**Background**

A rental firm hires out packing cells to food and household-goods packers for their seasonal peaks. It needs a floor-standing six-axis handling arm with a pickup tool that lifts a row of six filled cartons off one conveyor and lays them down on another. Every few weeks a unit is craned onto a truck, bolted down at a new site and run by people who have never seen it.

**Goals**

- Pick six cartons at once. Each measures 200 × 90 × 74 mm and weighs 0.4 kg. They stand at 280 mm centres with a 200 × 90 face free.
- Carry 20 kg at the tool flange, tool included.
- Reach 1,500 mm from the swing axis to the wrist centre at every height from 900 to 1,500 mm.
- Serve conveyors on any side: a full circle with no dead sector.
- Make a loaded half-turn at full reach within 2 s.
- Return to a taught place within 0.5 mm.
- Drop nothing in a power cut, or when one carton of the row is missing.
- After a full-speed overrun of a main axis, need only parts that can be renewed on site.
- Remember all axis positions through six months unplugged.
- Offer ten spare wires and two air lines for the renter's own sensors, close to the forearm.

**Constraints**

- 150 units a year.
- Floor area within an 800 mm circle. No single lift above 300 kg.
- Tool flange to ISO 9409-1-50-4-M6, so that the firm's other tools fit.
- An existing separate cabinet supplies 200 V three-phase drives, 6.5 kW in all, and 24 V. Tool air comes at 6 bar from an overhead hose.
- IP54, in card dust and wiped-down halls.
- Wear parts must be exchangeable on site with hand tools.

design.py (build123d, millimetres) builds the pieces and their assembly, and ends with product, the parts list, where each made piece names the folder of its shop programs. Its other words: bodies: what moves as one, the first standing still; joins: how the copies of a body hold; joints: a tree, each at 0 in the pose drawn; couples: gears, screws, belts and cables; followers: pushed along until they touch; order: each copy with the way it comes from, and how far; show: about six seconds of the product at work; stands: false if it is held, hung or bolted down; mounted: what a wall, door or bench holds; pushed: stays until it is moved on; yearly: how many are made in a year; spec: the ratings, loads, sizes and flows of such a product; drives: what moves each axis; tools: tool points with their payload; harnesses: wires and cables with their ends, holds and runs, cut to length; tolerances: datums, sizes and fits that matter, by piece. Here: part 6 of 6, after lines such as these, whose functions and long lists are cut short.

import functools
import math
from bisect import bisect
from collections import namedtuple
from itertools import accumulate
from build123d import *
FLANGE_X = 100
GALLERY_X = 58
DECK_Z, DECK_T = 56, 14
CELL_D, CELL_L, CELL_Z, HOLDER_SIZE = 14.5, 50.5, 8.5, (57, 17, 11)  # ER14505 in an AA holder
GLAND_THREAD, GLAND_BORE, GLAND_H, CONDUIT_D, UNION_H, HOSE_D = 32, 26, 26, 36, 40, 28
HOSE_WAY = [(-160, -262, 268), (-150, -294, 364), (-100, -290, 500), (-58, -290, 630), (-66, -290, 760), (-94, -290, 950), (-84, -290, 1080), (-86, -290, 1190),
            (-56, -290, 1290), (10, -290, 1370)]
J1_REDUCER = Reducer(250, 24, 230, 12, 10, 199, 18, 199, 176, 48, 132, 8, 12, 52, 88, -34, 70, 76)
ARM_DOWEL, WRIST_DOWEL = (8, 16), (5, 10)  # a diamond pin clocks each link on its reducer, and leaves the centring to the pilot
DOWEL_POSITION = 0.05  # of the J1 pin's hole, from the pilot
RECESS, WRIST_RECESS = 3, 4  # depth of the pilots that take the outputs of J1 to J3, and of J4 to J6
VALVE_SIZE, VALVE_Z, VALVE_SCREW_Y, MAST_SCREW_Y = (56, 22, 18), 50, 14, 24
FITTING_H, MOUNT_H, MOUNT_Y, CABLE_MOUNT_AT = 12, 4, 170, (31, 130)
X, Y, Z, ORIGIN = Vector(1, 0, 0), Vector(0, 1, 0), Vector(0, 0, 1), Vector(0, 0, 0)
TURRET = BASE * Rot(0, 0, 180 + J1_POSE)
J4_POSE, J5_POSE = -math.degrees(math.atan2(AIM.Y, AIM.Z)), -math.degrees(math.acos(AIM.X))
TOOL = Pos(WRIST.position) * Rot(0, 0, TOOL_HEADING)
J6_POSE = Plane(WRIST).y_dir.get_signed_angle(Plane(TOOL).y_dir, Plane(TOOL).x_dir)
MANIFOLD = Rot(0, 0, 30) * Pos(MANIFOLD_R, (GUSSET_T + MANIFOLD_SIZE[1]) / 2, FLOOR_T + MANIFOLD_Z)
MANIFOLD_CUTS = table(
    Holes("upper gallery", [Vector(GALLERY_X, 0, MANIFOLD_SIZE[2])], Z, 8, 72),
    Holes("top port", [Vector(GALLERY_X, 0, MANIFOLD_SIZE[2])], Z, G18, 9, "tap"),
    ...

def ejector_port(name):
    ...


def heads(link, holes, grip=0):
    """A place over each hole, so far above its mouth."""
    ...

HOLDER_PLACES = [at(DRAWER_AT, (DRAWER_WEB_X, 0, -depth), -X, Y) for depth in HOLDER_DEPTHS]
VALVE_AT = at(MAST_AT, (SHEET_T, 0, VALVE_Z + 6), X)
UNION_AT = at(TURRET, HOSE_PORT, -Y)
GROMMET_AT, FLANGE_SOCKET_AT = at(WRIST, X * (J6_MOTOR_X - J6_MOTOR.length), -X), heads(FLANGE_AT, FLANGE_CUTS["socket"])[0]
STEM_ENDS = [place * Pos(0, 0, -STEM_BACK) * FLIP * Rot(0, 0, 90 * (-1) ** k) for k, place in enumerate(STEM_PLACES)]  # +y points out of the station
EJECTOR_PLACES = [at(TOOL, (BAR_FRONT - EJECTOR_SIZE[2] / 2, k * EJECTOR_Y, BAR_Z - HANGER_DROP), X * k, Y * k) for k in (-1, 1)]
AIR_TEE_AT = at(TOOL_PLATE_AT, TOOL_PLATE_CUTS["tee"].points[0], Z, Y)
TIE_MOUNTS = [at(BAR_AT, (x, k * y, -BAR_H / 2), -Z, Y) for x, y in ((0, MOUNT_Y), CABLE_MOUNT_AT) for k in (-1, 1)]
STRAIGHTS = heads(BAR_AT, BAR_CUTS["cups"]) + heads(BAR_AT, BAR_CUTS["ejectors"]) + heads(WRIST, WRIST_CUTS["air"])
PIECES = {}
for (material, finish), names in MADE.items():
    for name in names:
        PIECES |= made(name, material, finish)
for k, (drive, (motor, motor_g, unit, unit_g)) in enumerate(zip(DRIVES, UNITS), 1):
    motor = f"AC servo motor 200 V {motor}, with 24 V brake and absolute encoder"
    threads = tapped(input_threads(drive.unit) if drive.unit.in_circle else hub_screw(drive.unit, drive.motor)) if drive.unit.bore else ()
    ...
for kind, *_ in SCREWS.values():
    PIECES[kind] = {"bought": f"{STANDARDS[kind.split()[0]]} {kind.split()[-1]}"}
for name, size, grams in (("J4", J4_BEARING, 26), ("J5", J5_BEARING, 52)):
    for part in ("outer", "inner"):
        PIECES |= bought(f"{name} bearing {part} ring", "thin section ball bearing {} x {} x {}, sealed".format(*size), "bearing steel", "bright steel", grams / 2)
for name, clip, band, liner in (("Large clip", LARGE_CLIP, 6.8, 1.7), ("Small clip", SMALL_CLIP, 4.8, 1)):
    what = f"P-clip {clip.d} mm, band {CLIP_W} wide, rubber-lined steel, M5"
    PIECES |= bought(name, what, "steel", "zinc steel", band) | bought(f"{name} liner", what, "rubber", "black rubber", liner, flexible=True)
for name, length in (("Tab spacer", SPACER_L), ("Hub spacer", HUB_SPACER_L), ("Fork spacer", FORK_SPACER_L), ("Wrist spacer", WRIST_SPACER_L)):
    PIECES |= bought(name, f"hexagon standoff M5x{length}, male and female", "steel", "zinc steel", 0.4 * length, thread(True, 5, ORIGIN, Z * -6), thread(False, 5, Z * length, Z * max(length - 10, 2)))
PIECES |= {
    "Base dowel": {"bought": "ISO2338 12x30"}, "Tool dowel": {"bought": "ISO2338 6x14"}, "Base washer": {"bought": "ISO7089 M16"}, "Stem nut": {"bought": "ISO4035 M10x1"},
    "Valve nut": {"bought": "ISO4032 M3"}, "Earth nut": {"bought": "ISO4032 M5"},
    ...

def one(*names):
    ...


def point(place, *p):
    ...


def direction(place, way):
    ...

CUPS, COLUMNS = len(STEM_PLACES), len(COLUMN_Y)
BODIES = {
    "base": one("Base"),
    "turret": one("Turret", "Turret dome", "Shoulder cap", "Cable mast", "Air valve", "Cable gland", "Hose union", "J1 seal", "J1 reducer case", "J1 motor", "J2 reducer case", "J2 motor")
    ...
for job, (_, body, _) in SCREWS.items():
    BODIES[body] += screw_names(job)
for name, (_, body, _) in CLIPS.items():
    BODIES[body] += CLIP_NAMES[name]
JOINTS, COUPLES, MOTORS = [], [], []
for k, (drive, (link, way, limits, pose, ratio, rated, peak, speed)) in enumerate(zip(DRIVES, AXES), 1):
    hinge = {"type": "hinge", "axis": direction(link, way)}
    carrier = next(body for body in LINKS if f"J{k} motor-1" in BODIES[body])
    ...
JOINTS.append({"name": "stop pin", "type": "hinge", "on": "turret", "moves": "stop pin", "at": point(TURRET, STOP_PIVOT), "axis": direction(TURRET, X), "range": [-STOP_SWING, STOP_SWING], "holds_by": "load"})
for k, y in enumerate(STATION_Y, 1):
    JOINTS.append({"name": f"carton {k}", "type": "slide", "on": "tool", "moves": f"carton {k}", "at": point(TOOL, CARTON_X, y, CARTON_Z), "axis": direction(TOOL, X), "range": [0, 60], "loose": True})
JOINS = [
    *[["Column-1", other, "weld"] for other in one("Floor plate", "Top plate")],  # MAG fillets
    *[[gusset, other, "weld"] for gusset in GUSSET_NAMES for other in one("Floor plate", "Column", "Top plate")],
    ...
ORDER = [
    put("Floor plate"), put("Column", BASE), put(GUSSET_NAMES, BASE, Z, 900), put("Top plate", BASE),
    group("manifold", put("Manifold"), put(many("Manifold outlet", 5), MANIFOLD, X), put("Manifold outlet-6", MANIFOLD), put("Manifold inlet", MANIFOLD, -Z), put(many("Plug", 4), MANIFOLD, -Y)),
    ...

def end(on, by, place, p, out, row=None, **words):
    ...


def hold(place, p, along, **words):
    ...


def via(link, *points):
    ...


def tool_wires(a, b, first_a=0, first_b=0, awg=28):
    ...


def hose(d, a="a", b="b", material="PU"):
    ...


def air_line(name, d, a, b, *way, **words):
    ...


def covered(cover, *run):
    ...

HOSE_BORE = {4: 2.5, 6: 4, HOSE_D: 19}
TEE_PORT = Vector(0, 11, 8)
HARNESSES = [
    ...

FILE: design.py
    {"name": "Tool", "after": "@tool",  # a Y lead, spliced under its moulding
     "ends": {"flange": end("Flange socket-1", "M8 6", FLANGE_SOCKET_AT, Z * 3, Z), "Y": {"by": "splice", "body": "tool", "at": point(TOOL, 178, 0, 30), "along": direction(TOOL, (1, 0, 2))},
              **{f"ejector {k}": end(f"Ejector-{k}", "M8 5", place, ejector_port("socket"), -X, keyed="either ejector may take either plug") for k, place in enumerate(EJECTOR_PLACES, 1)}},
     "holds": {f"bar {k}": hold(TIE_MOUNTS[k + 1], Z * (MOUNT_H + 2), X, tie=f"Tie mount-{k + 2}") for k in (1, 2)},
     "runs": [covered("sleeve", "flange", 66, "Y"), *[covered("sleeve", "Y", 150, f"bar {k}", 145, f"ejector {k}") for k in (1, 2)]],
     "wires": tool_wires("flange", "Y", awg=26)[:4] + [wire for k in (1, 2) for wire in (
         *tool_wires("Y", f"ejector {k}", awg=26)[:4], [f"GRIP{k}", f"flange.{k + 4}", f"ejector {k}.5", "AWG26 PTFE flex black", 0.01])]},
    *[{"name": f"Cell {k}", "after": "Connector box-1", "runs": [["cell", 140, *via(place, (-18, 0, 30), (-14, 0, 52)), "board"]],  # slack to pull the drawer out
       "ends": {"cell": end(f"Cell holder-{k}", "lead", place, (HOLDER_SIZE[0] / 2 - 1.5, 0, HOLDER_SIZE[2]), Z, Y, pitch=2), "board": {"board": "Battery board-1", "ref": f"J{k}", "keyed": "either cell may take either socket"}},
       "wires": [[f"CELL{k}", "cell.1", "board.1", "AWG26 red", 0.001], ["BAT-", "cell.2", "board.2", "AWG26 black", 0.001]]} for k, place in enumerate(HOLDER_PLACES, 1)],
    {"name": "Overhead hose", "cables": [{**hose(HOSE_D), "kind": f"white PU hose {HOSE_D}x{HOSE_BORE[HOSE_D]}"}], "runs": [["a", 1252, *via(TURRET, *HOSE_WAY[:-1]), "b"]],
     "ends": {"a": end("Hose union-1", "fitting", UNION_AT, Z * (UNION_H / 2), Z),  # it hangs from a swivel over J1, and so turns with the turret
              "b": {"by": "open", "body": "turret", "at": point(TURRET, HOSE_WAY[-1]), "out": direction(TURRET, (-1, 0, -0.8))}}},
    air_line("Valve supply", 6, end("Hose union-1", "fitting", UNION_AT, Z * -20, -Z), end("Air valve-1", "fitting", VALVE_AT, (-VALVE_SIZE[0] / 2, 0, VALVE_SIZE[2] / 2), -X),
             258, *via(TURRET, (-100, -90, 242), (20, -76, 240)), after="@mast"),
    *[air_line(f"Ejector supply {k}", 4, end(f"Tee fitting-{COLUMNS + 1}", "fitting", AIR_TEE_AT * Rot(0, 0, 180 * k - 180), TEE_PORT, Y),
               end(f"Ejector-{k}", "fitting", place, ejector_port("air"), -X), 196, "bar", 146,
               holds={"bar": hold(TIE_MOUNTS[k - 1], Z * (MOUNT_H + 2), X, tie=f"Tie mount-{k}")}) for k, place in enumerate(EJECTOR_PLACES, 1)],
    *[air_line(f"Vacuum {k}", 4, end(f"Ejector-{k}", "fitting", place, ejector_port("vacuum"), -X),
               end(f"Straight fitting-{COLUMNS + k}", "fitting", STRAIGHTS[COLUMNS + k - 1], Z * FITTING_H, Z), 68) for k, place in enumerate(EJECTOR_PLACES, 1)],
    *[air_line(f"Riser {k}", 4, end(f"Straight fitting-{k}", "fitting", STRAIGHTS[k - 1], Z * FITTING_H, Z, after=f"Straight fitting-{k}"),
               end(f"Tee fitting-{k}", "fitting", STEM_ENDS[k - 1] * Rot(0, 0, 180), TEE_PORT, Y), 53) for k in range(1, COLUMNS + 1)],
    *[air_line(f"Cup link {k}", 4, end(f"Tee fitting-{k}", "fitting", STEM_ENDS[k - 1], TEE_PORT, Y),
               end(f"Elbow fitting-{k}", "fitting", STEM_ENDS[COLUMNS + k - 1], TEE_PORT, Y), 80) for k in range(1, COLUMNS + 1)],
]

FLOWS = [  # the pedestal's manifold, the rotary feed in J6, and the tool bar's vacuum gallery
    {"of": "air", "bar": 6, "in": point(MANIFOLD, GALLERY_X, 0, 12), "out": point(heads(MANIFOLD, MANIFOLD_CUTS["outlets"])[-1], Z * 4), "bore": 4},
    {"of": "air", "bar": 6, "in": point(STRAIGHTS[-1], Z * 4), "out": point(AIR_TEE_AT, Z * 4), "bore": 1.8},
    {"of": "air", "bar": -0.7, "in": point(STRAIGHTS[0], Z * 4), "out": point(STRAIGHTS[COLUMNS], Z * 4), "bore": 2},
]
TOLERANCES = {"Base": {"datums": [[0, 2 - J1_REDUCER.out_d / 2, DECK_Z], [0, -J1_REDUCER.out_d / 2, DECK_Z + RECESS / 2]],
                       "features": [{"at": [J1_REDUCER.dowel_r, 0, DECK_Z - ARM_DOWEL[1] / 4], "position": DOWEL_POSITION}]}}
product = {
    "name": "Six-axis handling arm on a pedestal, with a six-station vacuum tool",
    "yearly": 150,
    "pieces": PIECES, "bodies": BODIES, "joins": JOINS, "joints": JOINTS, "couples": COUPLES, "drives": MOTORS, "order": ORDER, "harnesses": HARNESSES, "tolerances": TOLERANCES,
    "followers": [{"joint": "stop pin", "between": one("Stop pin", "Base"), "pushed": True}],
    "tools": [{"on": "Tool flange-1", "at": point(TOOL, X * FLANGE_X), "payload_kg": 20}],
    "stands": False, "mounted": one("Floor plate"),
    "spec": {"grams": 485000, "volts": 200, "watts": 6500, "ip": 54, "mates": [["Tool flange-1", "PCD 50"]], "flows": FLOWS},  # the arm's 230 kg, and an estimate of 243 kg for the pedestal and 12 kg for the tool
    "show": [
        {"move": {"J2": -28, "J3": -8, "J5": 30}, "seconds": 1.2},
        {"move": {"J1": -190, "J2": -38, "J3": 0, "J4": round(-J4_POSE), "J5": 41, "J6": round(-J6_POSE)}, "seconds": 2},
        {"move": {"J2": -14, "J3": -10, "J5": 27}, "seconds": 1},
        {"move": {"J2": -38, "J3": 0, "J5": 41}, "seconds": 0.8},
        {"move": {f"J{k}": 0 for k in range(1, 7)}, "seconds": 2},
    ],
}
